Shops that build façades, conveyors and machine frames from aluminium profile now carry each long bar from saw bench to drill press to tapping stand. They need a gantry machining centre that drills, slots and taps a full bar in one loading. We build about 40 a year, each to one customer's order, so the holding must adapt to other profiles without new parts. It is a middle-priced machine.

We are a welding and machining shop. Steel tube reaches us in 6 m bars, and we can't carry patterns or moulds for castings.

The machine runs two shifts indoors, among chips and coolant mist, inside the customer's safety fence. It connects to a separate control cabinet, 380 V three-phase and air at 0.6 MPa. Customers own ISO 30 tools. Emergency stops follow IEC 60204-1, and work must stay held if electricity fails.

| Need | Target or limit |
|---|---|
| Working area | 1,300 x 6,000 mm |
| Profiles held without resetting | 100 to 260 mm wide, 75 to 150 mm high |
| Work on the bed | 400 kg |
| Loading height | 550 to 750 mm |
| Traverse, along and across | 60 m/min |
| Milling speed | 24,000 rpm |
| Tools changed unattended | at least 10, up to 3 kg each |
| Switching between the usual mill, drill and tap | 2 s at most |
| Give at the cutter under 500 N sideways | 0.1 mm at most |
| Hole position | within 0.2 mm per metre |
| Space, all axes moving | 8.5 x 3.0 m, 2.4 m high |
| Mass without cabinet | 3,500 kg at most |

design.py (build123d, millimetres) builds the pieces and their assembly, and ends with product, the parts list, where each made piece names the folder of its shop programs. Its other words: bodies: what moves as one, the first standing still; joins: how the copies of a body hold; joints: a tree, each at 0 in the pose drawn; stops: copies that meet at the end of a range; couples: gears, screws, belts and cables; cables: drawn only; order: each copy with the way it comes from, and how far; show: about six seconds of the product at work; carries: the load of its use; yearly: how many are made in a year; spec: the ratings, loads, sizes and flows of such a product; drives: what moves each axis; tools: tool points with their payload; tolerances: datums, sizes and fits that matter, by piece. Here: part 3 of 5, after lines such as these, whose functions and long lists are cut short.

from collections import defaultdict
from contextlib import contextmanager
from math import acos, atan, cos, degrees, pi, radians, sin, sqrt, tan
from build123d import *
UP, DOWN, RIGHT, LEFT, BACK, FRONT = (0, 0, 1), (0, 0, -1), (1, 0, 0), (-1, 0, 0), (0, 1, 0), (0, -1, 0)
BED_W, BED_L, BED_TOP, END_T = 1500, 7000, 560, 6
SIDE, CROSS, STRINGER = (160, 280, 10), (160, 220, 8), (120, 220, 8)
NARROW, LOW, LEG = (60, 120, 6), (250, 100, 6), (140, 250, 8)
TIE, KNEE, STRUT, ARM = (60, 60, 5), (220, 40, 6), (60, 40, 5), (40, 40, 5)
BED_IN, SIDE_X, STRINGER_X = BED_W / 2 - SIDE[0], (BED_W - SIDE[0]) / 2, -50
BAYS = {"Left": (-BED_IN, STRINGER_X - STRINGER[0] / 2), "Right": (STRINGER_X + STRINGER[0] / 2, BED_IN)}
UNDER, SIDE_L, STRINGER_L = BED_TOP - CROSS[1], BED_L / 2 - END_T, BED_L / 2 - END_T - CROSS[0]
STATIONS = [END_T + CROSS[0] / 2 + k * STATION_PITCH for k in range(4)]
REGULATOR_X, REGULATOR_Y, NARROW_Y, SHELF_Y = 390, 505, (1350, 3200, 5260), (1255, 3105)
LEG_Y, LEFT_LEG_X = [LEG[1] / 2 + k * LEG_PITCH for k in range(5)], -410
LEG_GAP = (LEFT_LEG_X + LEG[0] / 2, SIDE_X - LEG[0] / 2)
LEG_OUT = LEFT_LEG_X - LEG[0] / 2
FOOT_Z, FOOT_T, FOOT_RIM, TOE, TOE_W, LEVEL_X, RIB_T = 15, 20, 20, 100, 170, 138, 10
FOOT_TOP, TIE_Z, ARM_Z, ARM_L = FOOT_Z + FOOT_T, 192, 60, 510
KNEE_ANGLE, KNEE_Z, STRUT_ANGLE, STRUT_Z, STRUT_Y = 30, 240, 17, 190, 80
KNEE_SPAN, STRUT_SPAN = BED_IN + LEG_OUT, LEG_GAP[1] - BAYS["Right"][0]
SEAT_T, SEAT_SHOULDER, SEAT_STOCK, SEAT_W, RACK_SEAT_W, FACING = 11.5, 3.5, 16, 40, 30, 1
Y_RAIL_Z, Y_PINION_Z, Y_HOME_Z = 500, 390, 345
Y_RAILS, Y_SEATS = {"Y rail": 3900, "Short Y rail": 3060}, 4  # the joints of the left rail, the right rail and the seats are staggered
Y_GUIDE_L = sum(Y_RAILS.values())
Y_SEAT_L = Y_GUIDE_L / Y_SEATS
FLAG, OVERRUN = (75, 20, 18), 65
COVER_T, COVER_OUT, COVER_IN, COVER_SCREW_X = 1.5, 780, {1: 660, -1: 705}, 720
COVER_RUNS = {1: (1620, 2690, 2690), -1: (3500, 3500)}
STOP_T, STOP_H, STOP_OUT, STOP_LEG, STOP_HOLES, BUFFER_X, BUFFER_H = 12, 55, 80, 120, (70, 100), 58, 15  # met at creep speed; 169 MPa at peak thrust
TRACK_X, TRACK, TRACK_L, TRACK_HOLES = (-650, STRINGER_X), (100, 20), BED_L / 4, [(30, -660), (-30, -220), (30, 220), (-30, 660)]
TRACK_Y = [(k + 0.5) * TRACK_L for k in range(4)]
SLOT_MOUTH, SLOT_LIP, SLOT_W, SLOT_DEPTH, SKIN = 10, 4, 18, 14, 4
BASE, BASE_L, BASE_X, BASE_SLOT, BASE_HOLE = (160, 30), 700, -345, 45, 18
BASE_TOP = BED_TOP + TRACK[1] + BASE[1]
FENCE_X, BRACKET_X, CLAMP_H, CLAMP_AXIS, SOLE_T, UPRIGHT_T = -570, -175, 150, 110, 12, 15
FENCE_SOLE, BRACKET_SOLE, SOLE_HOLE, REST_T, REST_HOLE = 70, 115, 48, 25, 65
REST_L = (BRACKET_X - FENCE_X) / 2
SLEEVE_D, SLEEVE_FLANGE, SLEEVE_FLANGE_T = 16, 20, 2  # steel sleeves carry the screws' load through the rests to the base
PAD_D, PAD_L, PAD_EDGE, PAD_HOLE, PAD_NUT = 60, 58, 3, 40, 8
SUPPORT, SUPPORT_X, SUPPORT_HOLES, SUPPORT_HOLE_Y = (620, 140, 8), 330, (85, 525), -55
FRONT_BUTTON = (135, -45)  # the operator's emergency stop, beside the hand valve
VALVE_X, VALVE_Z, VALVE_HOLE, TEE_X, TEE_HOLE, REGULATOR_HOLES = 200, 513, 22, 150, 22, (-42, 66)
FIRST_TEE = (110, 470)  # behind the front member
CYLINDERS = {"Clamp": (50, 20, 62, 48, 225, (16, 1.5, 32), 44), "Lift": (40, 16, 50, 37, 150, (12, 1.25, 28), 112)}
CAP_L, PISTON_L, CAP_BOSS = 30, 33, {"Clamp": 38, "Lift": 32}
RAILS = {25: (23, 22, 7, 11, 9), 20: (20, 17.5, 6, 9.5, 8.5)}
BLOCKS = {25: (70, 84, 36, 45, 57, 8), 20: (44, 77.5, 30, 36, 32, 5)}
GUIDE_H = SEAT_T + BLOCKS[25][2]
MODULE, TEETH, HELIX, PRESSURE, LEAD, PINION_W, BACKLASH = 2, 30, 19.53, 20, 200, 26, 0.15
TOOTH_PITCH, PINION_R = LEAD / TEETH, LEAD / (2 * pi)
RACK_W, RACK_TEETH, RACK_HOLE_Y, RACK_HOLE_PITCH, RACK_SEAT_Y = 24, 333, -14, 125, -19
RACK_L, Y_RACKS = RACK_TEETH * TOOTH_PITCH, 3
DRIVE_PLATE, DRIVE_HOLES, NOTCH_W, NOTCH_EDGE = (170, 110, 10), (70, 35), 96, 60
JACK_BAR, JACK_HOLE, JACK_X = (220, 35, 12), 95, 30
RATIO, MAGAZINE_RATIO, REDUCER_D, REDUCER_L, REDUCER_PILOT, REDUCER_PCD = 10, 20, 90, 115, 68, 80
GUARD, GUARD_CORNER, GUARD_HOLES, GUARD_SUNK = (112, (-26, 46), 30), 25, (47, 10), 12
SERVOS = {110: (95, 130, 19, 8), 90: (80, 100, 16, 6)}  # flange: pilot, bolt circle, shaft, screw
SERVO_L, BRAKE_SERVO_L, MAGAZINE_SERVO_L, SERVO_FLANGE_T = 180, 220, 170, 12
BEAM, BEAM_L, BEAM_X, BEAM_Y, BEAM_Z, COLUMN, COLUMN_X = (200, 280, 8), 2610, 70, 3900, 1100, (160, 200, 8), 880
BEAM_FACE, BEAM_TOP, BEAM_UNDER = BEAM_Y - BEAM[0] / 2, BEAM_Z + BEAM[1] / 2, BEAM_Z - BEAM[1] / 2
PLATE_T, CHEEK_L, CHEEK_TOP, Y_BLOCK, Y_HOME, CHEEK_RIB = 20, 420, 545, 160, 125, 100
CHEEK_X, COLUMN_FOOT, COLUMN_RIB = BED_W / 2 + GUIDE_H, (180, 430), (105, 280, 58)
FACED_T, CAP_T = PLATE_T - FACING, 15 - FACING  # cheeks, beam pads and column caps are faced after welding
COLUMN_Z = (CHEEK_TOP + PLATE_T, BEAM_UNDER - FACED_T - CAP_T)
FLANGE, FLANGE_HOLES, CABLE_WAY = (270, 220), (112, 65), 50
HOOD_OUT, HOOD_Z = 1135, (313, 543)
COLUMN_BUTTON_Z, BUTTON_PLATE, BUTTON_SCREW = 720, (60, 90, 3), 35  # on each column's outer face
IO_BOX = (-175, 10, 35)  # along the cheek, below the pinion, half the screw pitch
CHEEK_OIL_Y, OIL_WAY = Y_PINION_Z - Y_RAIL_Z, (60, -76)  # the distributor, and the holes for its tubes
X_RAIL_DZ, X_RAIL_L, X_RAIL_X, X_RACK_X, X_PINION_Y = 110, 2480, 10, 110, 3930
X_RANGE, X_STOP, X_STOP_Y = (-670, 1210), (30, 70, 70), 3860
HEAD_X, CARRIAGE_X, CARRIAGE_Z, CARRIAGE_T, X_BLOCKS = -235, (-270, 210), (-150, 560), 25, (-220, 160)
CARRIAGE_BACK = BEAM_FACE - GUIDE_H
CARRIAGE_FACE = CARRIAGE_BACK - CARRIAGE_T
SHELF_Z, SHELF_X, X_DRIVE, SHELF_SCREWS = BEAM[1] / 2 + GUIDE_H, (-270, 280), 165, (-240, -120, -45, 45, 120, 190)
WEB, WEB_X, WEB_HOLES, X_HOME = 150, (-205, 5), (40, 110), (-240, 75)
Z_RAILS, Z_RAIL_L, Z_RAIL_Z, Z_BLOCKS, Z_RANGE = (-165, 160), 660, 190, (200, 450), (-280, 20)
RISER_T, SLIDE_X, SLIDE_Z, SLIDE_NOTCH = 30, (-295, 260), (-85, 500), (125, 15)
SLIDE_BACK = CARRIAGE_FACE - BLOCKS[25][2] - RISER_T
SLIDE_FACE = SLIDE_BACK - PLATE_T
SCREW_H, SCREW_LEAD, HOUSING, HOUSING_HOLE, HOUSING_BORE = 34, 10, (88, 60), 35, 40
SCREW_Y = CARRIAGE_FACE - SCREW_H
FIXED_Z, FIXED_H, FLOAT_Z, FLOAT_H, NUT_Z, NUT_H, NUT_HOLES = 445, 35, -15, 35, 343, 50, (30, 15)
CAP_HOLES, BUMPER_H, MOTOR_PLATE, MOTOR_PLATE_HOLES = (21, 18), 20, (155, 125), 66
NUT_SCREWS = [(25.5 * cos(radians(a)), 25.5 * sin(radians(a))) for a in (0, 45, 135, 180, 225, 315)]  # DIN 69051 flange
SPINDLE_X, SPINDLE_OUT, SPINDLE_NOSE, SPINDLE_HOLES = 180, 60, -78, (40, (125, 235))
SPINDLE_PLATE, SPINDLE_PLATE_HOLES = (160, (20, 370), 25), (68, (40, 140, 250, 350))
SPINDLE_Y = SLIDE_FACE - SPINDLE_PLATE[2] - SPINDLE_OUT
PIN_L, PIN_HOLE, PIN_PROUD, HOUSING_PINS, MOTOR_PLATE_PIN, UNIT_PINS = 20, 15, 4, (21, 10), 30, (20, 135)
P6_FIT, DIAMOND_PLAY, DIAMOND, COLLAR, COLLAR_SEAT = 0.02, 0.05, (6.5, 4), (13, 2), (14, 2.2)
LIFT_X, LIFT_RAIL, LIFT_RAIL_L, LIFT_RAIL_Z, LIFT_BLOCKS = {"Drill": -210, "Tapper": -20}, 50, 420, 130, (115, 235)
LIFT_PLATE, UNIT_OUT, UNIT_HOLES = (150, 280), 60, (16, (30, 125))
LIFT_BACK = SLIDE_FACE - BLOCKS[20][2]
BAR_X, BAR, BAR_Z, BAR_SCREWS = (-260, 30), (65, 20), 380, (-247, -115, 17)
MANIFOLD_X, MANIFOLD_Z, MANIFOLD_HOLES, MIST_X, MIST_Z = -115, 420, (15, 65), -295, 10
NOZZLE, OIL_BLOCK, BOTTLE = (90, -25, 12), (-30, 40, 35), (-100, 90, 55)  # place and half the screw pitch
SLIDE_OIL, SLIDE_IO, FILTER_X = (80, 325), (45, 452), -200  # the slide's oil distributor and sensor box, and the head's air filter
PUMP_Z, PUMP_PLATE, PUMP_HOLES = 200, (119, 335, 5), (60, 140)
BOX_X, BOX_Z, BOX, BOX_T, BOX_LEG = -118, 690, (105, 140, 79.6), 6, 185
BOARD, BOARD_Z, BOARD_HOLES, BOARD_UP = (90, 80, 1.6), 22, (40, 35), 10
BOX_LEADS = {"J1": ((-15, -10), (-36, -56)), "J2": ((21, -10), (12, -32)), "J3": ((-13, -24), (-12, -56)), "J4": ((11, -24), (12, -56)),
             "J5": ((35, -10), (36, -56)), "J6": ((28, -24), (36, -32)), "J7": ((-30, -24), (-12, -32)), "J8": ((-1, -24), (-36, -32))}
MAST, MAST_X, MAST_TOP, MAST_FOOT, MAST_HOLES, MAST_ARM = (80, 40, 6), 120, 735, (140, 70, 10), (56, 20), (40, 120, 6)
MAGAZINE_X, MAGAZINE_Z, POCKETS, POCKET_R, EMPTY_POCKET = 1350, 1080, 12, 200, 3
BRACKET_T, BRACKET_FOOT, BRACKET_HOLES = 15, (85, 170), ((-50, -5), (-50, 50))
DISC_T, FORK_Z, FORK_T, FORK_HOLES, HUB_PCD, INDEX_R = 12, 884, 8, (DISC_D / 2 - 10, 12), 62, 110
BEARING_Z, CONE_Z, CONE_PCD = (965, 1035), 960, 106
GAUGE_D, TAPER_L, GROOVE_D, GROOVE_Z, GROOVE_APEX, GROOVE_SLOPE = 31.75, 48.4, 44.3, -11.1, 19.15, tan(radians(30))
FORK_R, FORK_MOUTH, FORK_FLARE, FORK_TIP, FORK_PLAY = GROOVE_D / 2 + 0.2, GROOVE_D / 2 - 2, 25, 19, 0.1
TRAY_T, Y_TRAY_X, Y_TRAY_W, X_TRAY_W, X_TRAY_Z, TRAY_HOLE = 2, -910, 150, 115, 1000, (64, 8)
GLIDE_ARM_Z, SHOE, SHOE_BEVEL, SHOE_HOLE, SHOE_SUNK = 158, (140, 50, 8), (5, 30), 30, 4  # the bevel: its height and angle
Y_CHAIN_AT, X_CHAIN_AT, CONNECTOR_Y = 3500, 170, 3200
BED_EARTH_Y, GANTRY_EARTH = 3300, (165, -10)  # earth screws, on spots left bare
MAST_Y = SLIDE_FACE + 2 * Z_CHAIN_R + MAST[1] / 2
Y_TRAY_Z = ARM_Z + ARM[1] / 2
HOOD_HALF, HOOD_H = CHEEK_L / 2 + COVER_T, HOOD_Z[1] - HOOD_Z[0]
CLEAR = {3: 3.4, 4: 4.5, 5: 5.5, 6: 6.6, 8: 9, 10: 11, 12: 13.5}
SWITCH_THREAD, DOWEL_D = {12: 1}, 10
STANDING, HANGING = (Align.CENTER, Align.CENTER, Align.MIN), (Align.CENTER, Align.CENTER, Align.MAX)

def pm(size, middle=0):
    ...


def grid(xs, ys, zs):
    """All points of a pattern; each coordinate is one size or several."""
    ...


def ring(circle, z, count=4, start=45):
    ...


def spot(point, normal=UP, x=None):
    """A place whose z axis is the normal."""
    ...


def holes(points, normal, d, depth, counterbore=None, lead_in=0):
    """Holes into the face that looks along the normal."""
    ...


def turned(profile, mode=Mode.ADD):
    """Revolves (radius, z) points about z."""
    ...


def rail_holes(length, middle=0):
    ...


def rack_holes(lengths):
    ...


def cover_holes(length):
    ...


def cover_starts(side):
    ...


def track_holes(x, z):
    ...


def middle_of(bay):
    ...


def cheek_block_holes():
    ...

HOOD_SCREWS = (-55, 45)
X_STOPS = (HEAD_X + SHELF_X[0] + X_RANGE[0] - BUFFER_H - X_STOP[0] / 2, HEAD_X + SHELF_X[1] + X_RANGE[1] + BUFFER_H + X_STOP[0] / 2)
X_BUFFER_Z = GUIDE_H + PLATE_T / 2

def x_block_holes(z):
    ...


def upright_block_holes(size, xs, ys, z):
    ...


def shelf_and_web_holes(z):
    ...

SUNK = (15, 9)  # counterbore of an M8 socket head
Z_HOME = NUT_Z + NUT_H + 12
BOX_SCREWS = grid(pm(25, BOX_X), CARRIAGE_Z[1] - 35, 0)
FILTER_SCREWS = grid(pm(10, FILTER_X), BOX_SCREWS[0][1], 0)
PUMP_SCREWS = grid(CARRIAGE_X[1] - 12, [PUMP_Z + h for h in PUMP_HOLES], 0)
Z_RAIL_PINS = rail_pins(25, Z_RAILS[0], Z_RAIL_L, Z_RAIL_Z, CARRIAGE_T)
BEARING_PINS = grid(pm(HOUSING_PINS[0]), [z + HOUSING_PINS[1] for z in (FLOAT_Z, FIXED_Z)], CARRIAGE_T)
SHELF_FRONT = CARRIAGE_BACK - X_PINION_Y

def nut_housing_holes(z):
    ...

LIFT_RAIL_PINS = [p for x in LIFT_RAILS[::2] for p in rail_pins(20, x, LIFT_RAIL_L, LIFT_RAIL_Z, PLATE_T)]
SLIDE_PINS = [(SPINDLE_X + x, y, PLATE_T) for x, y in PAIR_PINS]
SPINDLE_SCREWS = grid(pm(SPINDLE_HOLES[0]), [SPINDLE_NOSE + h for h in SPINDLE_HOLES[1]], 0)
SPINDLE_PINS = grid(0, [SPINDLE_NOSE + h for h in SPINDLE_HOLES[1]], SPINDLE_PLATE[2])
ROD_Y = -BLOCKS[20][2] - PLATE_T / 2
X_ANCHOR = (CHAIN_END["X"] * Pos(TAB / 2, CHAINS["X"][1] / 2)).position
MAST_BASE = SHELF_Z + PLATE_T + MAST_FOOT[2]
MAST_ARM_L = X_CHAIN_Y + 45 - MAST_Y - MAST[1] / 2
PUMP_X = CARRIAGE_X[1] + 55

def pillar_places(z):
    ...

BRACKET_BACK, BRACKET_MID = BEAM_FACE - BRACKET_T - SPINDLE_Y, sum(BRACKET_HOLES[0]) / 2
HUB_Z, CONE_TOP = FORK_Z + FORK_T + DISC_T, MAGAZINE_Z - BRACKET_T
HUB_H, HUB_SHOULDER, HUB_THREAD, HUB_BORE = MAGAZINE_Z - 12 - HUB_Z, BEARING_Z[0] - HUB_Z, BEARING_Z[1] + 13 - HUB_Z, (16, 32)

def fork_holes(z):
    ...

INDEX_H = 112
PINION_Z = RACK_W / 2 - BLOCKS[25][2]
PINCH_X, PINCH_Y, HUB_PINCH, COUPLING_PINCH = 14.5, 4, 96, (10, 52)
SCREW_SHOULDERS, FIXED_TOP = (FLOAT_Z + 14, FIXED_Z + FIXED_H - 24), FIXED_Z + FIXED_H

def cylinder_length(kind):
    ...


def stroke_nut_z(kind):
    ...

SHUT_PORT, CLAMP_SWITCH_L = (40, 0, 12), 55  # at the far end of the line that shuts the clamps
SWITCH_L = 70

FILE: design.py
def make_rest_sleeve():
    r, neck = SLEEVE_D / 2, SOLE_T - SLEEVE_FLANGE_T
    with BuildPart() as part:
        turned([(0, 0), (r - 0.5, 0), (r, 0.5), (r, neck), (SLEEVE_FLANGE / 2, neck), (SLEEVE_FLANGE / 2, SOLE_T), (0, SOLE_T)])
        holes([(0, 0, SOLE_T)], UP, CLEAR[8], SOLE_T)
    return part.part


def make_dowel(length):
    with BuildPart() as part:
        Cylinder(DOWEL_D / 2, length, align=STANDING)
        chamfer(part.edges().filter_by(GeomType.CIRCLE), 1)
    return part.part


def make_diamond_pin():
    """The collar stands on z = 0; the head bears along x only."""
    r, head, (across, relieved), (collar, thickness) = (DOWEL_D + P6_FIT) / 2, (DOWEL_D - DIAMOND_PLAY) / 2, DIAMOND, COLLAR
    half, top = PIN_L / 2, PIN_L / 2 + thickness
    with BuildPart() as part:
        turned([(0, -half), (r - 1, -half), (r, 1 - half), (r, 0), (collar / 2, 0), (collar / 2, thickness), (head, thickness), (head, top - 1), (head - 1, top), (0, top)])
        with BuildSketch(Plane.XY.offset(thickness)):
            Circle(DOWEL_D)
            Polygon((across, 0), (0, relieved), (-across, 0), (0, -relieved), mode=Mode.SUBTRACT)
        extrude(amount=half, mode=Mode.SUBTRACT)
    return part.part


def make_slot_nut():
    with BuildPart() as part:
        Box(24, SLOT_W - 1, 9, align=HANGING)
        holes([(0, 0, 0)], UP, 8, 9)
    return part.part


# ======== Where each copy stands, in the order of assembly
AT, BODIES, JOINS, SCREWS, BENCHES = defaultdict(list), defaultdict(list), [], {}, [[]]
JOINTS, STOPS, COUPLES, DRIVES = [], [], [], []
WORLD = Location()


def point_in(frame, point=(0, 0, 0)):
    return [round(v, 4) for v in (frame * Pos(*point)).position]


def way_in(frame, way):
    return [round(v, 6) for v in (frame * Pos(*way)).position - frame.position]


def copy_of(body, piece, place):
    AT[piece].append(place)
    BODIES[body].append(f"{piece}-{len(AT[piece])}")
    return BODIES[body][-1]


def step(copies, way, travel):
    """travel is a length along the way, or the straight moves from the place outward."""
    way_out = {"path": travel} if isinstance(travel, list) else {"from": way, "travel": travel}
    BENCHES[-1].append({"put": copies, **(way_out if BENCHES[-1] else {})})
    return copies


def put(body, piece, places, way=UP, travel=60):
    """One step that brings a copy, or a list of copies, from that way."""
    if isinstance(places, Location):
        return put(body, piece, [places], way, travel)[0]
    return step([copy_of(body, piece, place) for place in places], way, travel)


def put_unit(parts, way=UP, travel=60):
    """One step that brings the parts (body, piece, place) of a bought unit."""
    return step([copy_of(*part) for part in parts], way, travel)


def screws(body, kind, d, length, frame, points, normal, travel=None):
    """Screws whose heads bear on the points, on the face that looks along the normal. On moving bodies they take thread locker."""
    piece = f"{kind} M{d}x{length}"
    lock = " with thread lock patch DIN 267-28" * ((d, length) in PATCHED.get(kind, ()))
    SCREWS[piece] = {"bought": f"{dict(Cap='ISO4762', Button='ISO7380', Bolt='ISO4017')[kind.split()[0]]} M{d}x{length}{lock}", "finish": "zinc steel" if kind == BUTTON_HEAD else "blackened steel"}
    return put(body, piece, [frame * spot(p, normal) for p in points], way_in(frame, normal), travel or length + 2)


def nuts(body, piece, frame, points, normal, travel=15):
    return put(body, piece, [frame * spot(p, normal) for p in points], way_in(frame, normal), travel)


def join(kind, copies, *others):
    JOINS.extend([copy, other, kind] for copy in ([copies] if isinstance(copies, str) else copies) for other in others)
    return copies


def dowels(body, host, frame, points, normal=UP, proud=PIN_L / 2):
    """Dowels pressed into the host's reamed holes."""
    places = [frame * spot(p, normal) * Pos(Z=proud - PIN_L) for p in points]
    return join("press", put(body, "Short dowel", places, way_in(frame, normal), PIN_L + 5), host)


def motor_pins(body, host, frame, points):
    """A dowel places the motor; a diamond pin above it squares it, and takes up 0.12 each way in the pitch of its holes."""
    dowels(body, host, frame, points[:1])
    join("press", put(body, "Diamond pin", frame * Pos(points[1]) * Pos(Z=-COLLAR_SEAT[1]), way_in(frame, UP), PIN_L), host)


def weld(copies, *others):
    return join("weld", copies, *others)  # MAG fillets


@contextmanager
def aside(name, way, travel):
    """What is built on the bench and then brought in as one."""
    BENCHES.append([])
    yield
    steps = BENCHES.pop()
    BENCHES[-1].append({"group": name, "steps": steps})
    step(["@" + name], way, travel)


def joint(name, kind, on, frame, axis, travel=None):
    JOINTS.append({"name": name, "type": kind, "on": on, "moves": name, "at": point_in(frame), "axis": way_in(frame, axis), **({"range": travel} if travel else {})})


def upright(y):
    return spot((HEAD_X, y, BEAM_Z), FRONT)


CAP, BUTTON_HEAD, BOLT = "Cap screw", "Button screw", "Bolt"
# Screws through thin metal, the pinion guards and the glide shoes keep little preload: these sizes are bought with a nylon locking patch
PATCHED = {BUTTON_HEAD: ((5, 10), (5, 12), (6, 16), (8, 16)), CAP: ((5, 25), (6, 12))}
SIDES = {"right": 1, "left": -1}
DRIVE_AT = {**{name: spot((s * CHEEK_X, BEAM_Y, Y_PINION_Z), (s, 0, 0), (0, -s, 0)) for name, s in SIDES.items()},
            "cross": Pos(HEAD_X + X_DRIVE, X_PINION_Y, BEAM_Z + SHELF_Z)}
RACK_MIDDLE = {**{name: s * (BEAM_Y - BED_L / 2) for name, s in SIDES.items()}, "cross": X_RACK_X - HEAD_X - X_DRIVE}
RACK_AT = {name: DRIVE_AT[name] * Pos(x, -PINION_R, -BLOCKS[25][2]) for name, x in RACK_MIDDLE.items()}
Y_RANGE = (STOP_T + BUFFER_H - BEAM_Y + HOOD_HALF, BED_L - STOP_T - BUFFER_H - BEAM_Y - HOOD_HALF)
SCREW_AT, MAGAZINE_AT = Pos(HEAD_X, SCREW_Y, BEAM_Z), Pos(MAGAZINE_X, SPINDLE_Y)
SERVO_AT = {**{name: at * Pos(Z=REDUCER_L) * Rot(Z=0 if name == "left" else 180) for name, at in DRIVE_AT.items()},
            "slide": SCREW_AT * Pos(Z=CARRIAGE_Z[1] + PLATE_T) * Rot(Z=90), "magazine": MAGAZINE_AT * Pos(Z=MAGAZINE_Z + REDUCER_L) * Rot(Z=90)}
SWITCH_GAP = FLAG[2] + 2 - GUIDE_H
SWITCH_AT = {**{name: DRIVE_AT[name] * Pos(s * Y_HOME, Y_PINION_Z - Y_HOME_Z, SWITCH_GAP) for name, s in SIDES.items()},
             "rear": DRIVE_AT["left"] * Pos(Y_HOME, Y_PINION_Z - Y_HOME_Z, SWITCH_GAP),
             "cross": DRIVE_AT["cross"] * Pos(X_HOME[0] - X_DRIVE, SHELF_FRONT + X_HOME[1], SWITCH_GAP),
             "slide": SCREW_AT * spot((0, 30, Z_HOME), BACK), "magazine": MAGAZINE_AT * Pos(0, INDEX_R, HUB_Z + INDEX_H + 2)}
SPINDLE_AT = Pos(HEAD_X + SPINDLE_X, SPINDLE_Y, BEAM_Z + SPINDLE_NOSE)
UNIT_AT = {kind: Pos(HEAD_X + x, LIFT_BACK - PLATE_T - UNIT_OUT, BEAM_Z) for kind, x in LIFT_X.items()}
LIFT_AT = {kind: spot((HEAD_X + x, SLIDE_FACE + ROD_Y, BEAM_Z + BAR_Z + BAR[1]), UP, FRONT) for kind, x in LIFT_X.items()}
CLAMP_AT = [spot((BRACKET_X + UPRIGHT_T, y, BASE_TOP + CLAMP_AXIS), RIGHT, DOWN) for y in STATIONS]
BUTTON_AT = {**{name: spot((s * (COLUMN_X + COLUMN[0] / 2 + BUTTON_PLATE[2]), BEAM_Y, COLUMN_BUTTON_Z), (s, 0, 0)) for name, s in SIDES.items()},
             "front": Pos(0, STATIONS[0], BED_TOP + SUPPORT[2]) * Pos(FRONT_BUTTON)}
REED_AT = {(kind, end): frame * Pos(Z=CAP_L + PISTON_L / 2 + z) for kind, frame in LIFT_AT.items() for end, z in (("down", 0), ("up", CYLINDERS["Lift"][4]))}
SENSOR_BOX_AT, BOX_AT = DRIVE_AT["left"] * Pos(*IO_BOX[:2], FACED_T), upright(CARRIAGE_BACK + BOX_T) * Pos(BOX_X, BOX_Z)
MANIFOLD_AT, PUMP_AT = upright(SLIDE_FACE) * Pos(MANIFOLD_X, MANIFOLD_Z), upright(CARRIAGE_FACE) * Pos(PUMP_X, PUMP_Z, PUMP_PLATE[2])
VALVE_AT, REGULATOR_AT = spot((VALVE_X, 0, VALVE_Z), FRONT), Pos(REGULATOR_X, REGULATOR_Y, BED_TOP)
TEE_AT = [spot((FIRST_TEE[0], END_T + CROSS[0], FIRST_TEE[1]), BACK), *(Pos(TEE_X, y, UNDER + LOW[1]) for y in LEG_Y[1:4])]
CLAMP_SWITCH_AT = TEE_AT[-1] * spot(SHUT_PORT, RIGHT)
NOZZLE_AT, SLIDE_IO_AT = upright(SLIDE_FACE) * Pos(*NOZZLE[:2]), upright(SLIDE_FACE) * Pos(SLIDE_IO)
FILTER_AT = Pos(HEAD_X + FILTER_X, CARRIAGE_BACK, BEAM_Z + FILTER_SCREWS[0][1])
OIL_AT = {**{name: DRIVE_AT[name] * Pos(0, CHEEK_OIL_Y, FACED_T) for name in SIDES},
          "carriage": spot((HEAD_X + OIL_BLOCK[0], CARRIAGE_BACK, BEAM_Z + OIL_BLOCK[1]), BACK),
          "slide": spot((HEAD_X + SLIDE_OIL[0], SLIDE_BACK, BEAM_Z + SLIDE_OIL[1]), BACK, UP)}
BOTTLE_AT = Pos(HEAD_X + BOTTLE[0], CARRIAGE_BACK + BOTTLE[1], BEAM_Z + SHELF_Z + PLATE_T)
CONNECTOR_AT = Pos(Y_TRAY_X, CONNECTOR_Y, Y_TRAY_Z + TRAY_T)
MIST_AT = Pos(HEAD_X + MIST_X, SLIDE_BACK - PLATE_T / 2, BEAM_Z + MIST_Z)
BED_EARTH = (-SIDE_X, BED_EARTH_Y, BED_TOP - SIDE[1])
ARM_Y = [y + (LEG[1] - ARM[0]) / 2 for y in LEG_Y[1:]]


def flag_places(travel):
    """Where along an axis the middles of its two flags meet their switch."""
    return travel[0] + OVERRUN - FLAG[0] / 2, travel[1] - OVERRUN + FLAG[0] / 2


def beside(halves, copy):
    """The half of a long member that a copy is welded to."""
    piece, _, number = copy.rpartition("-")
    return halves[AT[piece][int(number) - 1].position.Y > BED_L / 2 + 1]


def weld_along(copies, *members):
    for copy in [copies] if isinstance(copies, str) else copies:
        weld(copy, *(beside(halves, copy) for halves in members))
    return copies

def weld_bed():
    on, z = "frame", BED_TOP - CROSS[1] / 2
    stringer = [put(on, "Stringer", Pos(STRINGER_X, BED_L / 2, z) * Rot(Z=turn) * Pos(Y=-STRINGER_L / 2), BACK) for turn in (0, 180)]
    weld(*stringer)
    ends = weld_along([put(on, "Front member", Pos(0, STATIONS[0], z), FRONT), put(on, "Rear member", Pos(0, BED_L - STATIONS[0], z), BACK)], stringer)
    beams, lows = {}, {}
    for name, s in SIDES.items():
        bay, out = name.title(), (s, 0, 0)
        x = middle_of(bay)
        rungs = put(on, f"{bay} rung", [Pos(x, y, z) for y in STATIONS[1:]], out)
        rungs = rungs + put(on, "Regulator rung" if s > 0 else "Left rung", [Pos(x, REGULATOR_Y, z)], out)
        lows[name] = put(on, f"{bay} low member", [Pos(x, y, UNDER + LOW[1] / 2) for y in (*LEG_Y[1:4], *SHELF_Y)], out)
        rungs = rungs + lows[name] + put(on, f"{bay} narrow rung", [Pos(x, y, BED_TOP - NARROW[1] / 2) for y in NARROW_Y], out)
        beams[name] = [put(on, f"{bay} {half} beam", Pos(s * SIDE_X, y, BED_TOP - SIDE[1] / 2), out) for half, y in zip(("front", "rear"), pm(SIDE_L / 2, BED_L / 2))]
        weld(*beams[name])
        weld_along(rungs, stringer, beams[name])
        weld_along(ends, beams[name])
    for end, y, way in zip(ends, (END_T, BED_L), (FRONT, BACK)):
        weld(weld_along(put(on, "End plate", spot((0, y, BED_TOP), FRONT), way), *beams.values()), end)
    for k, (y, head) in enumerate(zip(LEG_Y, (ends[0], *lows["left"][:3], ends[1]))):
        left = weld(put(on, "Left leg", Pos(LEFT_LEG_X, y, (UNDER + FOOT_TOP) / 2), DOWN, 10), head)
        right = weld_along(put(on, "Right leg", Pos(SIDE_X, y, (BED_TOP - SIDE[1] + FOOT_TOP) / 2), DOWN, 10), beams["right"])
        inward = 1 if k < 4 else -1
        weld(put(on, "Leg tie", Pos(sum(LEG_GAP) / 2, y - inward * (LEG[1] / 2 - TIE[0] / 2 - 1.5 * LEG[2]), TIE_Z) * Rot(X=-90), (0, -inward, 0), 80), left, right)
        rise = KNEE_SPAN / 2 * tan(radians(KNEE_ANGLE))
        weld_along(weld(put(on, "Knee brace", Pos((LEG_OUT - BED_IN) / 2, y, KNEE_Z + rise) * Rot(Y=KNEE_ANGLE), DOWN, 100), left), beams["left"])
        if k in (0, 4):
            rise = STRUT_SPAN / 2 * tan(radians(STRUT_ANGLE))
            weld_along(weld(put(on, "Long brace", Pos((LEG_GAP[1] + BAYS["Right"][0]) / 2, y + inward * STRUT_Y, STRUT_Z + rise) * Rot(Y=STRUT_ANGLE), DOWN, 100), right), stringer)
        for leg, foot in ((left, Pos(LEFT_LEG_X, y, FOOT_Z) * Rot(Z=180)), (right, Pos(SIDE_X, y, FOOT_Z))):
            plate = weld(put(on, "Foot plate", foot, DOWN, 10), leg)
            weld(put(on, "Foot gusset", [foot * spot((LEG[0] / 2, dy + RIB_T / 2, FOOT_T), FRONT) for dy in pm(TOE_W / 2 - 12)], way_in(foot, RIGHT), 110), leg, plate)
        if k:
            weld(put(on, "Tray arm", [Pos(LEG_OUT - ARM_L / 2, ARM_Y[k - 1], z) for z in ((ARM_Z, GLIDE_ARM_Z) if k < 3 else (ARM_Z,))], LEFT), left)
    for name, s in SIDES.items():
        out = (s, 0, 0)
        for k in range(Y_SEATS):
            y = (BED_L - Y_GUIDE_L) / 2 + (k + 0.5) * Y_SEAT_L
            weld_along(put(on, "Y rail seat", spot((s * BED_W / 2, y, Y_RAIL_Z), out, (0, s, 0)), out), beams[name])
        for k in range(Y_RACKS):
            weld_along(put(on, "Rack seat", RACK_AT[name] * Pos((k - Y_RACKS // 2) * RACK_L, RACK_SEAT_Y, -SEAT_T), out), beams[name])
        for switch, at in zip((name, "rear") if s < 0 else (name,), flag_places(Y_RANGE)):
            weld_along(put(on, "Home flag", spot((s * BED_W / 2, SWITCH_AT[switch].position.Y + at, Y_HOME_Z), out), out), beams[name])
    feet = AT["Foot plate"]
    put(on, "Levelling pad", [foot * Pos(LEVEL_X, 0, -FOOT_Z) for foot in feet], FRONT, 130)
    for row, out in ((feet[::2], -600), (feet[1::2], 200)):
        way_out = [(0, 0, 75), (out, 0, 0)]
        put(on, "Levelling nut", [foot * Pos(LEVEL_X, 0, FOOT_T) for foot in row], travel=way_out)
        screws(on, BOLT, 20, 70, WORLD, [point_in(foot, (LEVEL_X, 0, 79 - FOOT_Z)) for foot in row], UP, way_out)


def fit_rail(body, piece, frame, size, length, screw_length=20):
    put(body, piece, frame, way_in(frame, UP), 40)
    screws(body, CAP, 6 if size == 25 else 5, screw_length, frame, grid(rail_holes(length), 0, RAILS[size][1] - RAILS[size][4]), UP)


def run_blocks_on(body, piece, frame, places, end):
    """Blocks go on over the rail's +x end, the farthest first."""
    for x in sorted(places):
        put(body, piece, frame * Pos(x), way_in(frame, RIGHT), end - x + 60)


def fit_rack(body, piece, frame, lengths):
    rack = put(body, piece, frame, way_in(frame, UP), 40)
    screws(body, CAP, 6, 25, frame, grid(rack_holes(lengths), RACK_HOLE_Y, RACK_W - 7), UP)
    return rack


def fit_switch(body, name, face_z):
    put(body, "Home switch", SWITCH_AT[name], way_in(SWITCH_AT[name], UP), face_z + 5)
    nuts(body, "Switch nut", SWITCH_AT[name], [(0, 0, face_z)], UP, SWITCH_L - face_z + 2)


def fit_button(body, name, plate, plate_at, thickness):
    frame = BUTTON_AT[name]
    with aside(f"{name} stop", way_in(frame, UP), 60):
        put(body, plate, plate_at)
        nuts(body, "Stop button", frame, [(0, 0, 0)], UP, 50)
        nuts(body, "Button nut", frame, [(0, 0, -thickness)], DOWN, 50)


def fit_oil_distributor(body, name):
    put(body, "Oil distributor", OIL_AT[name], way_in(OIL_AT[name], UP))
    screws(body, CAP, 5, 30, OIL_AT[name], grid(pm(OIL_BLOCK[2]), 0, 20), UP)


def fit_sensor_box(body, frame):
    put(body, "Sensor box", frame, way_in(frame, UP))
    screws(body, CAP, 4, 30, frame, grid(0, pm(IO_BOX[2]), 22), UP)


def fit_bed_guides():
    racks = {}
    for name, s in SIDES.items():
        line = spot((s * (BED_W / 2 + SEAT_T), BED_L / 2, Y_RAIL_Z), (s, 0, 0))
        for (piece, length), end in zip(Y_RAILS.items(), (-s, s)):
            fit_rail("frame", piece, line * Pos(end * (Y_GUIDE_L - length) / 2), 25, length)
        racks[name] = fit_rack("frame", "Y rack", RACK_AT[name], Y_RACKS)
        run_blocks_on("gantry", "Guide block", line, pm(Y_BLOCK, BEAM_Y - BED_L / 2), Y_GUIDE_L / 2)
        for start, length in cover_starts(s):
            frame = spot((s * COVER_SCREW_X, start, BED_TOP + COVER_T), DOWN)
            put("frame", "Short edge cover" if length == COVER_RUNS[1][0] else f"{name.title()} edge cover", frame)
            screws("frame", BUTTON_HEAD, 5, 10, frame, grid(0, [-y for y in cover_holes(length)], 0), DOWN)
    return racks


def fit_geared_servo(on, name, output_body, frame, prefix, flange, ratio):
    """A planetary reducer with its servo; the rotor's shaft is gripped by the reducer's slit input hub."""
    out, rotor, piece = way_in(frame, UP), f"{name} rotor", lambda words: (prefix + words).capitalize()
    _, output, hub = put_unit([(on, piece("reducer case"), frame), (output_body, piece("reducer output"), frame * phase(name)), (rotor, piece("reducer input"), frame)], out)
    motor = put_unit([(on, piece("servo case"), SERVO_AT[name]), (rotor, piece("servo rotor"), SERVO_AT[name])], out)
    screws(on, CAP, SERVOS[flange][3], 25, SERVO_AT[name], ring(SERVOS[flange][1], SERVO_FLANGE_T), UP)
    screws(rotor, CAP, 4, 12, frame, [(PINCH_X, PINCH_Y, HUB_PINCH)], BACK, 70)
    join("clamp", hub, motor[1])
    joint(output_body, "hinge", on, frame, UP)
    joint(rotor, "hinge", on, SERVO_AT[name], UP)
    COUPLES.append({"follows": rotor, "drive": output_body, "ratio": ratio, "between": [hub, output], "unit": True})
    return motor


def phase(name):
    """The turn that lets a pinion's gap meet its rack's tooth."""
    return Rot(Z=360 * RACK_MIDDLE.get(name, 0) / LEAD)


def fit_rack_drive(on, name, rack, thickness):
    frame, wheel = DRIVE_AT[name], f"{name} pinion"
    inward, away = way_in(frame, DOWN), way_in(frame, BACK)
    with aside(f"{name} drive", away, 125):
        put(on, "Drive plate", frame * Pos(Z=-DRIVE_PLATE[2]))
        motor = fit_geared_servo(on, name, wheel, frame, "", 110, RATIO)
        screws(on, CAP, 6, 16, frame, ring(REDUCER_PCD, 6 - DRIVE_PLATE[2]), DOWN)
        pinion = put(wheel, "Pinion", frame * phase(name), inward, 30)
        nuts(wheel, "Pinion washer", frame, [(0, 0, PINION_Z - PINION_W / 2)], DOWN)
        screws(wheel, BUTTON_HEAD, 8, 16, frame, [(0, 0, PINION_Z - PINION_W / 2 - 2.5)], DOWN)
        guard = frame * Pos(Z=-DRIVE_PLATE[2]) * Rot(Y=180)
        put(on, "Pinion guard", guard, inward, 40)
        screws(on, CAP, 5, 25, guard, grid(pm(GUARD_HOLES[0]), GUARD_HOLES[1], GUARD[2] - GUARD_SUNK), UP)
    nuts(on, "Washer M8", frame, grid(pm(DRIVE_HOLES[0]), pm(DRIVE_HOLES[1]), thickness), UP)
    screws(on, CAP, 8, 30, frame, grid(pm(DRIVE_HOLES[0]), pm(DRIVE_HOLES[1]), thickness + 1.6), UP)
    put(on, "Jack bar", frame * Pos(Y=NOTCH_EDGE), away, 30)
    screws(on, CAP, 8, 25, frame, grid(pm(JACK_HOLE), NOTCH_EDGE + JACK_BAR[2], PLATE_T / 2), BACK)
    nuts(on, "Jack nut", frame, grid(pm(JACK_X), NOTCH_EDGE + JACK_BAR[2], -DRIVE_PLATE[2] / 2), BACK)
    screws(on, BOLT, 8, 25, frame, grid(pm(JACK_X), DRIVE_PLATE[1] / 2 + 25, -DRIVE_PLATE[2] / 2), BACK)
    sense = sum(way_in(frame, RIGHT))
    COUPLES.insert(0, {"follows": wheel, "drive": on, "ratio": -sense * 360 / LEAD, "between": [pinion, rack]})
    DRIVES.append({"joint": on, "by": motor, "rated": 1430, "peak": 4290, "speed": 1000})  # 4.8 N m x 10 x 0.95 on a 31.83 radius
    fit_switch(on, name, thickness - SWITCH_GAP)


def fit_gantry(racks):
    on = "gantry"
    columns = {name: Pos(s * COLUMN_X, BEAM_Y) * Rot(Z=90 - 90 * s) for name, s in SIDES.items()}
    for name, s in SIDES.items():
        frame, column = DRIVE_AT[name], columns[name]
        with aside(f"{name} column", (s, 0, 0), 80):
            cheek = put(on, "Gantry cheek", frame)
            foot = weld(put(on, "Column foot", Pos(s * COLUMN_X, BEAM_Y, CHEEK_TOP) * Rot(Z=180)), cheek)
            weld(put(on, "Cheek gusset", [frame * spot((x + RIB_T / 2, Y_PINION_Z - CHEEK_TOP, FACED_T), LEFT, UP) for x in pm(CHEEK_RIB)], (s, 0, 0), 170), cheek, foot)
            post = weld(put(on, "Column", column * Pos(Z=sum(COLUMN_Z) / 2)), foot)
            ribs = grid(pm(COLUMN_RIB[2], s * COLUMN_X - RIB_T / 2), BEAM_Y + COLUMN[1] / 2, COLUMN_Z[0])
            weld(put(on, "Column rib", [spot(p, RIGHT) for p in ribs], BACK, 130), foot, post)
            weld(put(on, "Column cap", column * Pos(Z=COLUMN_Z[1])), post)
        screws(on, CAP, 8, 35, frame, cheek_block_holes(), UP)
        fit_oil_distributor(on, name)
    lines = [spot((X_RAIL_X, BEAM_FACE - SEAT_T, z), FRONT) for z in pm(X_RAIL_DZ, BEAM_Z)]
    right_cap = spot((BEAM_X + BEAM_L / 2, BEAM_Y, BEAM_Z), RIGHT)
    with aside("beam", UP, 100):
        beam = put(on, "Gantry beam", Pos(BEAM_X, BEAM_Y, BEAM_Z))
        weld(put(on, "Left beam cap", spot((BEAM_X - BEAM_L / 2, BEAM_Y, BEAM_Z), LEFT), LEFT), beam)
        weld(put(on, "Right beam cap", right_cap, RIGHT), beam)
        weld(put(on, "Beam pad", [column * Pos(Z=BEAM_UNDER - FACED_T) for column in columns.values()], DOWN), beam)
        weld(put(on, "X rail seat", [line * Pos(Z=-SEAT_T) for line in lines], FRONT), beam)
        weld(put(on, "Rack seat", RACK_AT["cross"] * Pos(0, RACK_SEAT_Y, -SEAT_T)), beam)
        weld(put(on, "Home flag", [SWITCH_AT["cross"] * Pos(x, 0, -FLAG[2] - 2) for x in flag_places(X_RANGE)]), beam)
        put(on, "Beam grommet", [spot((x, BEAM_Y, BEAM_UNDER + BEAM[2]), DOWN) for x in pm(COLUMN_X)], DOWN, 40)
    for column in columns.values():  # the bolts' play takes up the width over the rails; the dowels are reamed once the gantry runs free
        screws(on, BOLT, 12, 30, column, grid(pm(FLANGE_HOLES[0]), pm(FLANGE_HOLES[1]), COLUMN_Z[1]), DOWN)
        put(on, "Dowel", [column * Pos(x, 0, COLUMN_Z[1] + 1) for x in pm(FLANGE_HOLES[0])], DOWN, 40)
    JOINS.extend([f"Dowel-{k + 1}", f"Beam pad-{k // 2 + 1}", "press"] for k in range(4))
    joint(on, "slide", "frame", Pos(0, BEAM_Y, Y_RAIL_Z), BACK, Y_RANGE)
    put(on, "Grommet", right_cap, RIGHT, 20)
    fit_switch(on, "rear", FACED_T - SWITCH_GAP)
    fit_sensor_box(on, SENSOR_BOX_AT)
    screws(on, BUTTON_HEAD, 6, 12, DRIVE_AT["left"], [(*GANTRY_EARTH, FACED_T)], UP)
    for name, s in SIDES.items():
        fit_rack_drive(on, name, racks[name], FACED_T)
        fit_button(on, name, "Button plate", BUTTON_AT[name] * Pos(Z=-BUTTON_PLATE[2]), BUTTON_PLATE[2])
        screws(on, BUTTON_HEAD, 5, 10, BUTTON_AT[name], grid(0, pm(BUTTON_SCREW), 0), UP)
        cover = put(on, "Drive cover", spot((s * HOOD_OUT, BEAM_Y, HOOD_Z[0]), (-s, 0, 0), (0, -s, 0)), (s, 0, 0), 350)
        for way in (LEFT, RIGHT):
            screws(on, BUTTON_HEAD, 5, 10, DRIVE_AT[name], grid(way[0] * HOOD_HALF, HOOD_SCREWS, PLATE_T / 2), way)
        for y, way, end in zip((0, BED_L), (BACK, FRONT), Y_RANGE):
            frame = spot((s * BED_W / 2, y, Y_PINION_Z), (s, 0, 0), way)
            put("frame", "Y end stop", frame, (s, 0, 0))
            screws("frame", BUTTON_HEAD, 8, 25, frame, grid(STOP_HOLES, 0, STOP_T), UP)
            STOPS.append({"joint": on, "at": end, "between": [cover, put("frame", "Buffer", frame * spot((STOP_T, 0, BUFFER_X), RIGHT), way, 15)]})
    for line in lines:
        fit_rail(on, "X rail", line, 25, X_RAIL_L)
        run_blocks_on("carriage", "Guide block", line, [HEAD_X + x - X_RAIL_X for x in X_BLOCKS], X_RAIL_L / 2)
    return fit_rack(on, "X rack", RACK_AT["cross"], 1)


def fit_carriage(rack):
    on, plate, shelf_at = "carriage", upright(CARRIAGE_BACK), DRIVE_AT["cross"] * Pos(-X_DRIVE)
    with aside("carriage frame", FRONT, 260):
        shelf = put(on, "Carriage shelf", shelf_at)
        put(on, "Carriage web", [shelf_at * spot((x - PLATE_T / 2, SHELF_FRONT, PLATE_T), RIGHT) for x in WEB_X])
        screws(on, CAP, 8, 25, shelf_at, grid(WEB_X, [SHELF_FRONT + h for h in WEB_HOLES], SUNK[1]), DOWN)
        back = put(on, "Carriage plate", plate, FRONT)
        screws(on, CAP, 8, 30, plate, shelf_and_web_holes(CARRIAGE_T - SUNK[1]), UP)
        dowels(on, back, plate, BEARING_PINS)
        dowels(on, back, plate, Z_RAIL_PINS, proud=PIN_PROUD)
        dowels(on, back, plate, grid(pm(MOTOR_PLATE_PIN), CARRIAGE_Z[1], CARRIAGE_T / 2), BACK)
        fit_oil_distributor(on, on)
        put(on, "Coolant bottle", BOTTLE_AT)
        screws(on, CAP, 5, 16, BOTTLE_AT, grid(pm(BOTTLE[2]), 0, 4), UP)
    screws(on, CAP, 8, 30, plate, x_block_holes(CARRIAGE_T - SUNK[1]), UP)
    joint(on, "slide", "gantry", Pos(HEAD_X, CARRIAGE_BACK, BEAM_Z), RIGHT, X_RANGE)
    foot_at = Pos(HEAD_X + MAST_X, MAST_Y, BEAM_Z + SHELF_Z + PLATE_T)
    with aside("chain mast", UP, 100):
        foot = put(on, "Mast foot", foot_at)
        mast = weld(put(on, "Mast", Pos(HEAD_X + MAST_X, MAST_Y, BEAM_Z + (MAST_BASE + MAST_TOP) / 2)), foot)
        weld(put(on, "Mast arm", Pos(X_ANCHOR.X, MAST_Y + (MAST[1] + MAST_ARM_L) / 2, X_ANCHOR.Z - MAST_ARM[1] / 2), BACK), mast)
    screws(on, CAP, 8, 25, foot_at, grid(pm(MAST_HOLES[0]), pm(MAST_HOLES[1]), MAST_FOOT[2]), UP)
    fit_rack_drive(on, "cross", rack, PLATE_T)
    for x, turn, end in zip(X_STOPS, (0, 180), X_RANGE):
        frame = Pos(x, X_STOP_Y, BEAM_TOP) * Rot(Z=turn)
        put("gantry", "X end stop", frame)
        screws("gantry", CAP, 8, 80, frame, grid(0, pm(22), X_STOP[2]), UP)
        STOPS.append({"joint": on, "at": end, "between": [shelf, put("gantry", "Buffer", frame * spot((X_STOP[0] / 2, 0, X_BUFFER_Z), RIGHT), way_in(frame, RIGHT), 15)]})
    for x in Z_RAILS:
        line = upright(CARRIAGE_FACE) * Pos(x, Z_RAIL_Z) * Rot(Z=90)
        fit_rail(on, "Z rail", line, 25, Z_RAIL_L, 25)
        run_blocks_on("slide", "Guide block", line, [z - Z_RAIL_Z for z in Z_BLOCKS], Z_RAIL_L / 2)
    put(on, "Pump plate", upright(CARRIAGE_FACE) * Pos(0, PUMP_Z), RIGHT)
    screws(on, BUTTON_HEAD, 6, 16, upright(CARRIAGE_FACE - PUMP_PLATE[2]), PUMP_SCREWS, UP)
    put(on, "Oil pump", PUMP_AT, FRONT)
    screws(on, BUTTON_HEAD, 5, 10, PUMP_AT, grid(0, pm(135), 4), UP)
    put_unit([(on, "Air filter", FILTER_AT), (on, "Air filter knob", FILTER_AT)], BACK)
    screws(on, BUTTON_HEAD, 6, 16, upright(CARRIAGE_BACK + 3), FILTER_SCREWS, DOWN)


def fit_bearing(fixed, turning, piece, place, way, travel, shaft):
    inner, outer = put_unit([(turning, f"{piece} inner", place), (fixed, f"{piece} outer", place)], way, travel)
    join("press", inner, shaft)
    return outer


def fit_z_drive():
    on, screw_body, at = "carriage", "ball screw", lambda z: SCREW_AT * Pos(Z=z)
    with aside("ball screw set", FRONT, 100):
        screw, ball_nut = put_unit([(screw_body, "Ball screw", SCREW_AT), ("slide", "Ball nut", at(NUT_Z + NUT_H))])
        put("slide", "Nut housing", at(NUT_Z), DOWN, 420)
        screws("slide", CAP, 6, 25, SCREW_AT, [(x, y, NUT_Z + NUT_H + 12) for x, y in NUT_SCREWS], UP)
        bumpers = [put(on, "Z bumper", at(FLOAT_Z + FLOAT_H), DOWN), put(on, "Z bumper", at(FIXED_Z - BUMPER_H), UP, 110)]
        top = put(on, "Fixed bearing housing", at(FIXED_Z), UP, 90)
        for k in range(2):
            fit_bearing(on, screw_body, "Thrust bearing", at(SCREW_SHOULDERS[1] + 12 * k), UP, 80, screw)
        put(screw_body, "Screw lock nut", at(FIXED_TOP))
        put(on, "Bearing cap", at(FIXED_TOP))
        screws(on, CAP, 5, 16, SCREW_AT, grid(pm(CAP_HOLES[0]), pm(CAP_HOLES[1]), FIXED_TOP + END_T), UP)
        foot = put(on, "Floating bearing housing", at(FLOAT_Z), DOWN)
        fit_bearing(on, screw_body, "Foot bearing", at(SCREW_SHOULDERS[0] - 12), DOWN, 30, screw)
    for bumper, housing, end in zip(bumpers, (foot, top), Z_RANGE):
        join("glue", bumper, housing)
        STOPS.append({"joint": "slide", "at": end, "between": [ball_nut, bumper]})
    screws(on, CAP, 6, 60, SCREW_AT, grid(pm(HOUSING_HOLE), SCREW_H - HOUSING[1] + 12, (*pm(9, FIXED_Z + FIXED_H / 2), *pm(9, FLOAT_Z + FLOAT_H / 2))), FRONT)
    put(on, "Z motor plate", at(CARRIAGE_Z[1]))
    screws(on, CAP, 8, 30, at(CARRIAGE_Z[1]), grid(pm(MOTOR_PLATE_HOLES), SCREW_H + CARRIAGE_T / 2, PLATE_T - SUNK[1]), UP)
    coupling_at = at(FIXED_TOP + 19) * Rot(Z=180)
    coupling = put(screw_body, "Coupling", coupling_at, UP, 100)
    motor = put_unit([(on, "Z servo case", SERVO_AT["slide"]), (screw_body, "Z servo rotor", SERVO_AT["slide"])])
    screws(on, CAP, 8, 25, SERVO_AT["slide"], ring(SERVOS[110][1], SERVO_FLANGE_T), UP)
    screws(screw_body, CAP, 4, 12, coupling_at, grid(PINCH_X, PINCH_Y, COUPLING_PINCH), BACK, 40)
    join("clamp", coupling, screw, motor[1])
    fit_switch(on, "slide", CARRIAGE_BACK - SWITCH_AT["slide"].position.Y)
    joint("slide", "slide", on, at(NUT_Z), UP, Z_RANGE)
    joint(screw_body, "hinge", on, at(FIXED_TOP), UP)
    COUPLES.append({"follows": screw_body, "drive": "slide", "ratio": -360 / SCREW_LEAD, "between": [screw, ball_nut], "unit": True})
    DRIVES.append({"joint": "slide", "by": motor, "rated": 2700, "peak": 8100, "speed": 250, "brake": True})  # 4.8 N m on a lead of 10, at 0.9


def fit_cylinder(on, moving, kind, frame, travel):
    """The piston meets the front cap at the end of the stroke, and rests on the rear one."""
    bore, rod_d, _, square, stroke, *_ = CYLINDERS[kind]
    barrel, front, rear, rod, *_, last_tie_rod = put_unit([
        (on, f"{kind} cylinder barrel", frame), (on, f"{kind} cylinder head", frame), (on, f"{kind} cylinder cap", frame * Pos(Z=cylinder_length(kind)) * Rot(X=180)),
        (moving, f"{kind} cylinder rod", frame), (moving, f"{kind} stroke nut", frame * Pos(Z=stroke_nut_z(kind))),
        *((on, f"{kind} tie rod", frame * Pos(p)) for p in grid(pm(square / 2), pm(square / 2), cylinder_length(kind)))], way_in(frame, UP), travel)
    force = round(0.6 * pi / 4 * (bore ** 2 - rod_d ** 2))
    joint(moving, "slide", on, frame, DOWN, (0, stroke))
    STOPS.extend([{"joint": moving, "at": 0, "between": [rod, rear]}, {"joint": moving, "at": stroke, "between": [rod, front]}])
    DRIVES.append({"joint": moving, "by": [barrel, rod], "rated": force, "peak": force, "speed": 300})
    return last_tie_rod


def fit_slide():
    on, plate, face = "slide", upright(SLIDE_BACK), upright(SLIDE_FACE)
    put(on, "Slide riser", [plate * Pos(x, 0, -RISER_T) for x in Z_RAILS], FRONT)
    with aside("slide plate", FRONT, 100):
        slide = put(on, "Slide plate", plate)
        dowels(on, slide, plate, LIFT_RAIL_PINS, proud=PIN_PROUD)
        dowels(on, slide, plate, SLIDE_PINS)
        fit_oil_distributor(on, on)
    screws(on, CAP, 8, 55, face, upright_block_holes(25, Z_RAILS, Z_BLOCKS, -SUNK[1]), UP)
    screws(on, CAP, 8, 25, face, nut_housing_holes(-SUNK[1]), UP)
    mount = face * Pos(SPINDLE_X)
    with aside("spindle on its plate", FRONT, 100):
        motor_pins(on, put(on, "Spindle plate", mount), mount, SPINDLE_PINS)
        spindle = put_unit([(on, "Spindle case", SPINDLE_AT), ("spindle", "Spindle shaft", SPINDLE_AT)], FRONT)
        screws(on, CAP, 8, 30, mount * Pos(Z=SUNK[1]), SPINDLE_SCREWS, DOWN)
    screws(on, CAP, 8, 35, mount, grid(pm(SPINDLE_PLATE_HOLES[0]), SPINDLE_PLATE_HOLES[1], SPINDLE_PLATE[2] - SUNK[1]), UP)
    join("clamp", put("spindle", "Tool holder", SPINDLE_AT, DOWN, 80), spindle[1])  # the drawbar pulls the stud into the taper with 8 kN
    joint("spindle", "hinge", on, SPINDLE_AT, DOWN)
    DRIVES.append({"joint": "spindle", "by": spindle, "rated": 7.2, "peak": 8.6, "speed": 24000 * 6})
    for (kind, x), (torque, rpm) in zip(LIFT_X.items(), ((3.2, 18000), (7, 1000))):
        lift, shaft, frame = f"{kind.lower()} lift", kind.lower(), upright(LIFT_BACK) * Pos(x)
        for rail_x in pm(LIFT_RAIL, x):
            fit_rail(on, "Lift rail", face * Pos(rail_x, LIFT_RAIL_Z) * Rot(Z=90), 20, LIFT_RAIL_L)
        with aside(lift, UP, [(0, 0, 282), (0, -200, 0)]):
            motor_pins(lift, put(lift, "Lift plate", frame), frame, grid(0, UNIT_PINS, PLATE_T))
            put(lift, "Lift block", [face * Pos(p) * Rot(Z=90) for p in grid(pm(LIFT_RAIL, x), LIFT_BLOCKS, 0)], BACK)
            screws(lift, CAP, 5, 20, frame, upright_block_holes(20, pm(LIFT_RAIL), LIFT_BLOCKS, PLATE_T - 5), UP)
            case, _, rotor = put_unit([(lift, f"{kind} case", UNIT_AT[kind]), (lift, f"{kind} cowl", UNIT_AT[kind]), (shaft, f"{kind} shaft", UNIT_AT[kind])], FRONT)
            screws(lift, CAP, 8, 30, frame, grid(pm(UNIT_HOLES[0]), UNIT_HOLES[1], 0), DOWN)
        joint(shaft, "hinge", lift, UNIT_AT[kind], DOWN)
        DRIVES.append({"joint": shaft, "by": [case, rotor], "rated": torque, "peak": 1.2 * torque, "speed": rpm * 6})
    bar = Pos(HEAD_X, SLIDE_FACE, BEAM_Z + BAR_Z)
    for kind in LIFT_X:
        put(f"{kind.lower()} lift", "Rod nut", bar * Pos(LIFT_X[kind], ROD_Y, LIFT_PLATE[1] - BAR_Z), UP, 30)
    with aside("lift cylinders", UP, 160):
        put(on, "Cylinder bar", bar)
        for kind, frame in LIFT_AT.items():
            rod = fit_cylinder(on, f"{kind.lower()} lift", "Lift", frame, 150)
            join("clamp", put(on, "Reed switch", [REED_AT[kind, end] for end in ("down", "up")], FRONT, 30), rod)
            screws(on, CAP, 6, 30, frame, grid(*[pm(CYLINDERS["Lift"][3] / 2)] * 2, -BAR[1]), DOWN)
    screws(on, CAP, 8, 80, bar, grid(BAR_SCREWS, -BAR[0], BAR[1] / 2), FRONT)
    put(on, "Valve manifold", MANIFOLD_AT, FRONT)
    screws(on, CAP, 5, 20, MANIFOLD_AT, grid(0, MANIFOLD_HOLES, 12), UP)
    fit_sensor_box(on, SLIDE_IO_AT)
    put_unit([(on, "Mist nozzle", MIST_AT), (on, "Coolant valve", MIST_AT)], LEFT)
    screws(on, CAP, 4, 30, MIST_AT, grid(-22, 0, pm(15, 30)), LEFT)
    put(on, "Spindle nozzle", NOZZLE_AT, FRONT, 20)
    screws(on, CAP, 4, 30, NOZZLE_AT, grid(0, pm(NOZZLE[2]), 22), UP)


def fit_terminal_box():
    on = "carriage"
    with aside("terminal box", BACK, 100):
        back = put(on, "Box back", BOX_AT)
        nuts(on, "Cable gland", BOX_AT, [(*gland, 0) for _, gland in BOX_LEADS.values()], DOWN)
        nuts(on, "Board pillar", BOX_AT, pillar_places(BOX_T), UP)
        join("glue", put(on, "Box gasket", BOX_AT * Pos(Z=BOX_T), FRONT), back)  # self-adhesive
        put(on, "Head board", BOX_AT * Pos(0, BOARD_Z, BOX_T + BOARD_UP), FRONT, 80)
        nuts(on, "Cover pillar", BOX_AT, pillar_places(BOX_T + BOARD_UP + BOARD[2]), UP)
        put(on, "Box cover", BOX_AT * Pos(Z=BOX_T + BOX[2]) * Rot(Y=180), FRONT, 90)
        screws(on, CAP, 3, 8, BOX_AT, pillar_places(BOX_T + BOX[2]), UP)
    screws(on, BUTTON_HEAD, 6, 16, upright(CARRIAGE_BACK + BOX_T), BOX_SCREWS, DOWN)

def fit_magazine():
    on, disc, at = "gantry", "magazine", lambda z: MAGAZINE_AT * Pos(Z=z)
    foot_at = spot((MAGAZINE_X, BEAM_FACE, MAGAZINE_Z), FRONT)
    with aside("magazine bracket", FRONT, 60):
        foot = put(on, "Magazine foot", foot_at)
        arm = weld(put(on, "Magazine arm", at(CONE_TOP), FRONT), foot)
        weld(put(on, "Magazine rib", at(MAGAZINE_Z) * spot((BRACKET_MID + RIB_T / 2, BRACKET_BACK, 0), LEFT, FRONT), UP, 100), foot, arm)
    screws(on, CAP, 8, 25, foot_at, grid(*BRACKET_HOLES, BRACKET_T), UP)
    motor = fit_geared_servo(on, "magazine", disc, at(MAGAZINE_Z), "magazine ", 90, MAGAZINE_RATIO)
    screws(on, CAP, 6, 20, at(CONE_TOP), ring(REDUCER_PCD, 7, start=0), DOWN)
    DRIVES.append({"joint": disc, "by": motor, "rated": 45, "peak": 135, "speed": 180})  # 2.4 N m x 20 x 0.94; it indexes at 30 rpm
    with aside("magazine hub", DOWN, 60):
        shaft = put(disc, "Magazine shaft", at(HUB_Z))
        fit_bearing(on, disc, "Hub bearing", at(BEARING_Z[0]), UP, 110, shaft)
        put(on, "Magazine housing", at(CONE_Z), UP, 120)
        fit_bearing(on, disc, "Hub bearing", at(BEARING_Z[1]), UP, 50, shaft)
        put(disc, "Hub lock nut", at(HUB_Z + HUB_THREAD), UP, 30)
    screws(on, CAP, 6, 25, at(CONE_TOP), ring(CONE_PCD, -12), DOWN)
    pockets = [at(FORK_Z) * Rot(Z=360 * k / POCKETS) * Pos(POCKET_R) for k in range(POCKETS)]
    with aside("tool disc", DOWN, 140):
        put(disc, "Magazine disc", at(FORK_Z + FORK_T))
        forks = put(disc, "Tool fork", pockets, DOWN)
        screws(disc, CAP, 5, 20, MAGAZINE_AT, fork_holes(FORK_Z), DOWN)
        put(disc, "Index pin", at(HUB_Z) * Pos(0, INDEX_R))
        screws(disc, CAP, 6, 20, at(HUB_Z), [(0, INDEX_R, -DISC_T)], DOWN)
        for k, (pocket, fork) in enumerate(zip(pockets, forks)):
            if k != EMPTY_POCKET:
                join("snap", put(disc, "Empty holder", pocket * Pos(Z=FORK_T / 2 - FORK_PLAY - GROOVE_Z), way_in(pocket, RIGHT), 60), fork)
    screws(disc, CAP, 6, 20, at(HUB_Z), ring(HUB_PCD, -DISC_T), DOWN)
    fit_switch(on, "magazine", MAGAZINE_Z - SWITCH_AT["magazine"].position.Z)


def fit_clamps():
    on = "frame"
    for x in TRACK_X:
        for y in TRACK_Y:
            put(on, "Clamp track", Pos(x, y, BED_TOP))
        screws(on, CAP, 6, 12, WORLD, track_holes(x, BED_TOP + SKIN), UP)
    for y in [y for station in STATIONS for y in pm(BASE_HOLE, station)][::-1]:
        put(on, "Slot nut", [Pos(x, y, BED_TOP + TRACK[1] - SLOT_LIP) * Rot(Z=90) for x in TRACK_X], FRONT, y + 20)
    for k, (y, cylinder) in enumerate(zip(STATIONS, CLAMP_AT)):
        top, rests, clamp = Pos(0, y, BASE_TOP), pm(REST_L / 2, FENCE_X + REST_L), f"clamp {k + 1}"
        bolts = [*grid((FENCE_X - SOLE_HOLE, BRACKET_X + SOLE_HOLE), pm(BASE_SLOT), SOLE_T), *((x + s * REST_HOLE, s * BASE_SLOT, SOLE_T) for x in rests for s in (-1, 1))]
        with aside(f"base {k + 1}", UP, 60):
            put(on, "Clamp base", top * Pos(BASE_X, 0, -BASE[1]))
            for pair in zip(*[iter(sorted(bolts))] * 2):
                put(on, "Slot nut", [top * Pos(x, dy, -SLOT_LIP) for x, dy, _ in pair], RIGHT, 25 - pair[0][0])
        screws(on, CAP, 8, 16, top, grid(TRACK_X, pm(BASE_HOLE), SKIN - BASE[1]), UP)
        for name, frame in (("Fence", top * Pos(FENCE_X) * Rot(Z=180)), ("Bracket", top * Pos(BRACKET_X))):
            with aside(f"{name.lower()} {k + 1}", UP, 60):
                foot = put(on, f"{name} sole", frame)
                plate = weld(put(on, f"{name} plate", frame * spot((0, 0, 0), RIGHT)), foot)
                weld(put(on, f"{name} gusset", [frame * spot((UPRIGHT_T, dy + RIB_T / 2, SOLE_T), FRONT) for dy in pm(BASE[0] / 2 - RIB_T)], way_in(frame, RIGHT), 110), foot, plate)
                if (name, k) == ("Fence", 0):
                    weld(put(on, "Work stop", top * spot((FENCE_X, -BASE[0] / 2, 0), FRONT), FRONT), foot, plate)
        for half, x in zip(("outer", "inner"), rests):
            with aside(f"{half} rest {k + 1}", UP, 160):
                rest = put(on, "Work rest", top * Pos(x))
                join("press", put(on, "Rest sleeve", [top * Pos(x + s * REST_HOLE, s * BASE_SLOT) for s in (-1, 1)], UP, 30), rest)
        screws(on, CAP, 8, 25, top, bolts, UP)
        fit_cylinder(on, clamp, "Clamp", cylinder, 120)
        screws(on, CAP, 6, 25, cylinder, grid(*[pm(CYLINDERS["Clamp"][3] / 2)] * 2, -UPRIGHT_T), DOWN)
        rod_end = cylinder * Pos(Z=-CYLINDERS["Clamp"][6] - PAD_NUT)
        put(clamp, "Pad nut", rod_end, LEFT, 40)
        put(clamp, "Clamp pad", rod_end * Pos(Z=-PAD_L), LEFT, 40)
        if k:
            put(on, "Support plate", Pos(SUPPORT_X, y, BED_TOP))
        else:
            put(on, "Beam grommet", spot((FRONT_BUTTON[0], y, UNDER + CROSS[2]), DOWN), DOWN, 40)
            fit_button(on, "front", "Front support plate", Pos(SUPPORT_X, y, BED_TOP), SUPPORT[2])
        screws(on, CAP, 8, 16, WORLD, grid(SUPPORT_HOLES, y + SUPPORT_HOLE_Y, BED_TOP + SUPPORT[2]), UP)
    put(on, "Hand valve", VALVE_AT, FRONT)
    screws(on, CAP, 4, 30, VALVE_AT, grid(0, pm(VALVE_HOLE), 25), UP)
    put_unit([(on, "Regulator", REGULATOR_AT), (on, "Regulator knob", REGULATOR_AT)])
    screws(on, CAP, 6, 12, REGULATOR_AT, grid(REGULATOR_HOLES, 0, 6), UP)
    for frame in TEE_AT:
        put(on, "Elbow block" if frame is TEE_AT[-1] else "Tee block", frame, way_in(frame, UP))
        screws(on, CAP, 4, 30, frame, grid(pm(TEE_HOLE), 0, 25), UP)
    put(on, "Clamp switch", CLAMP_SWITCH_AT, RIGHT, 20)
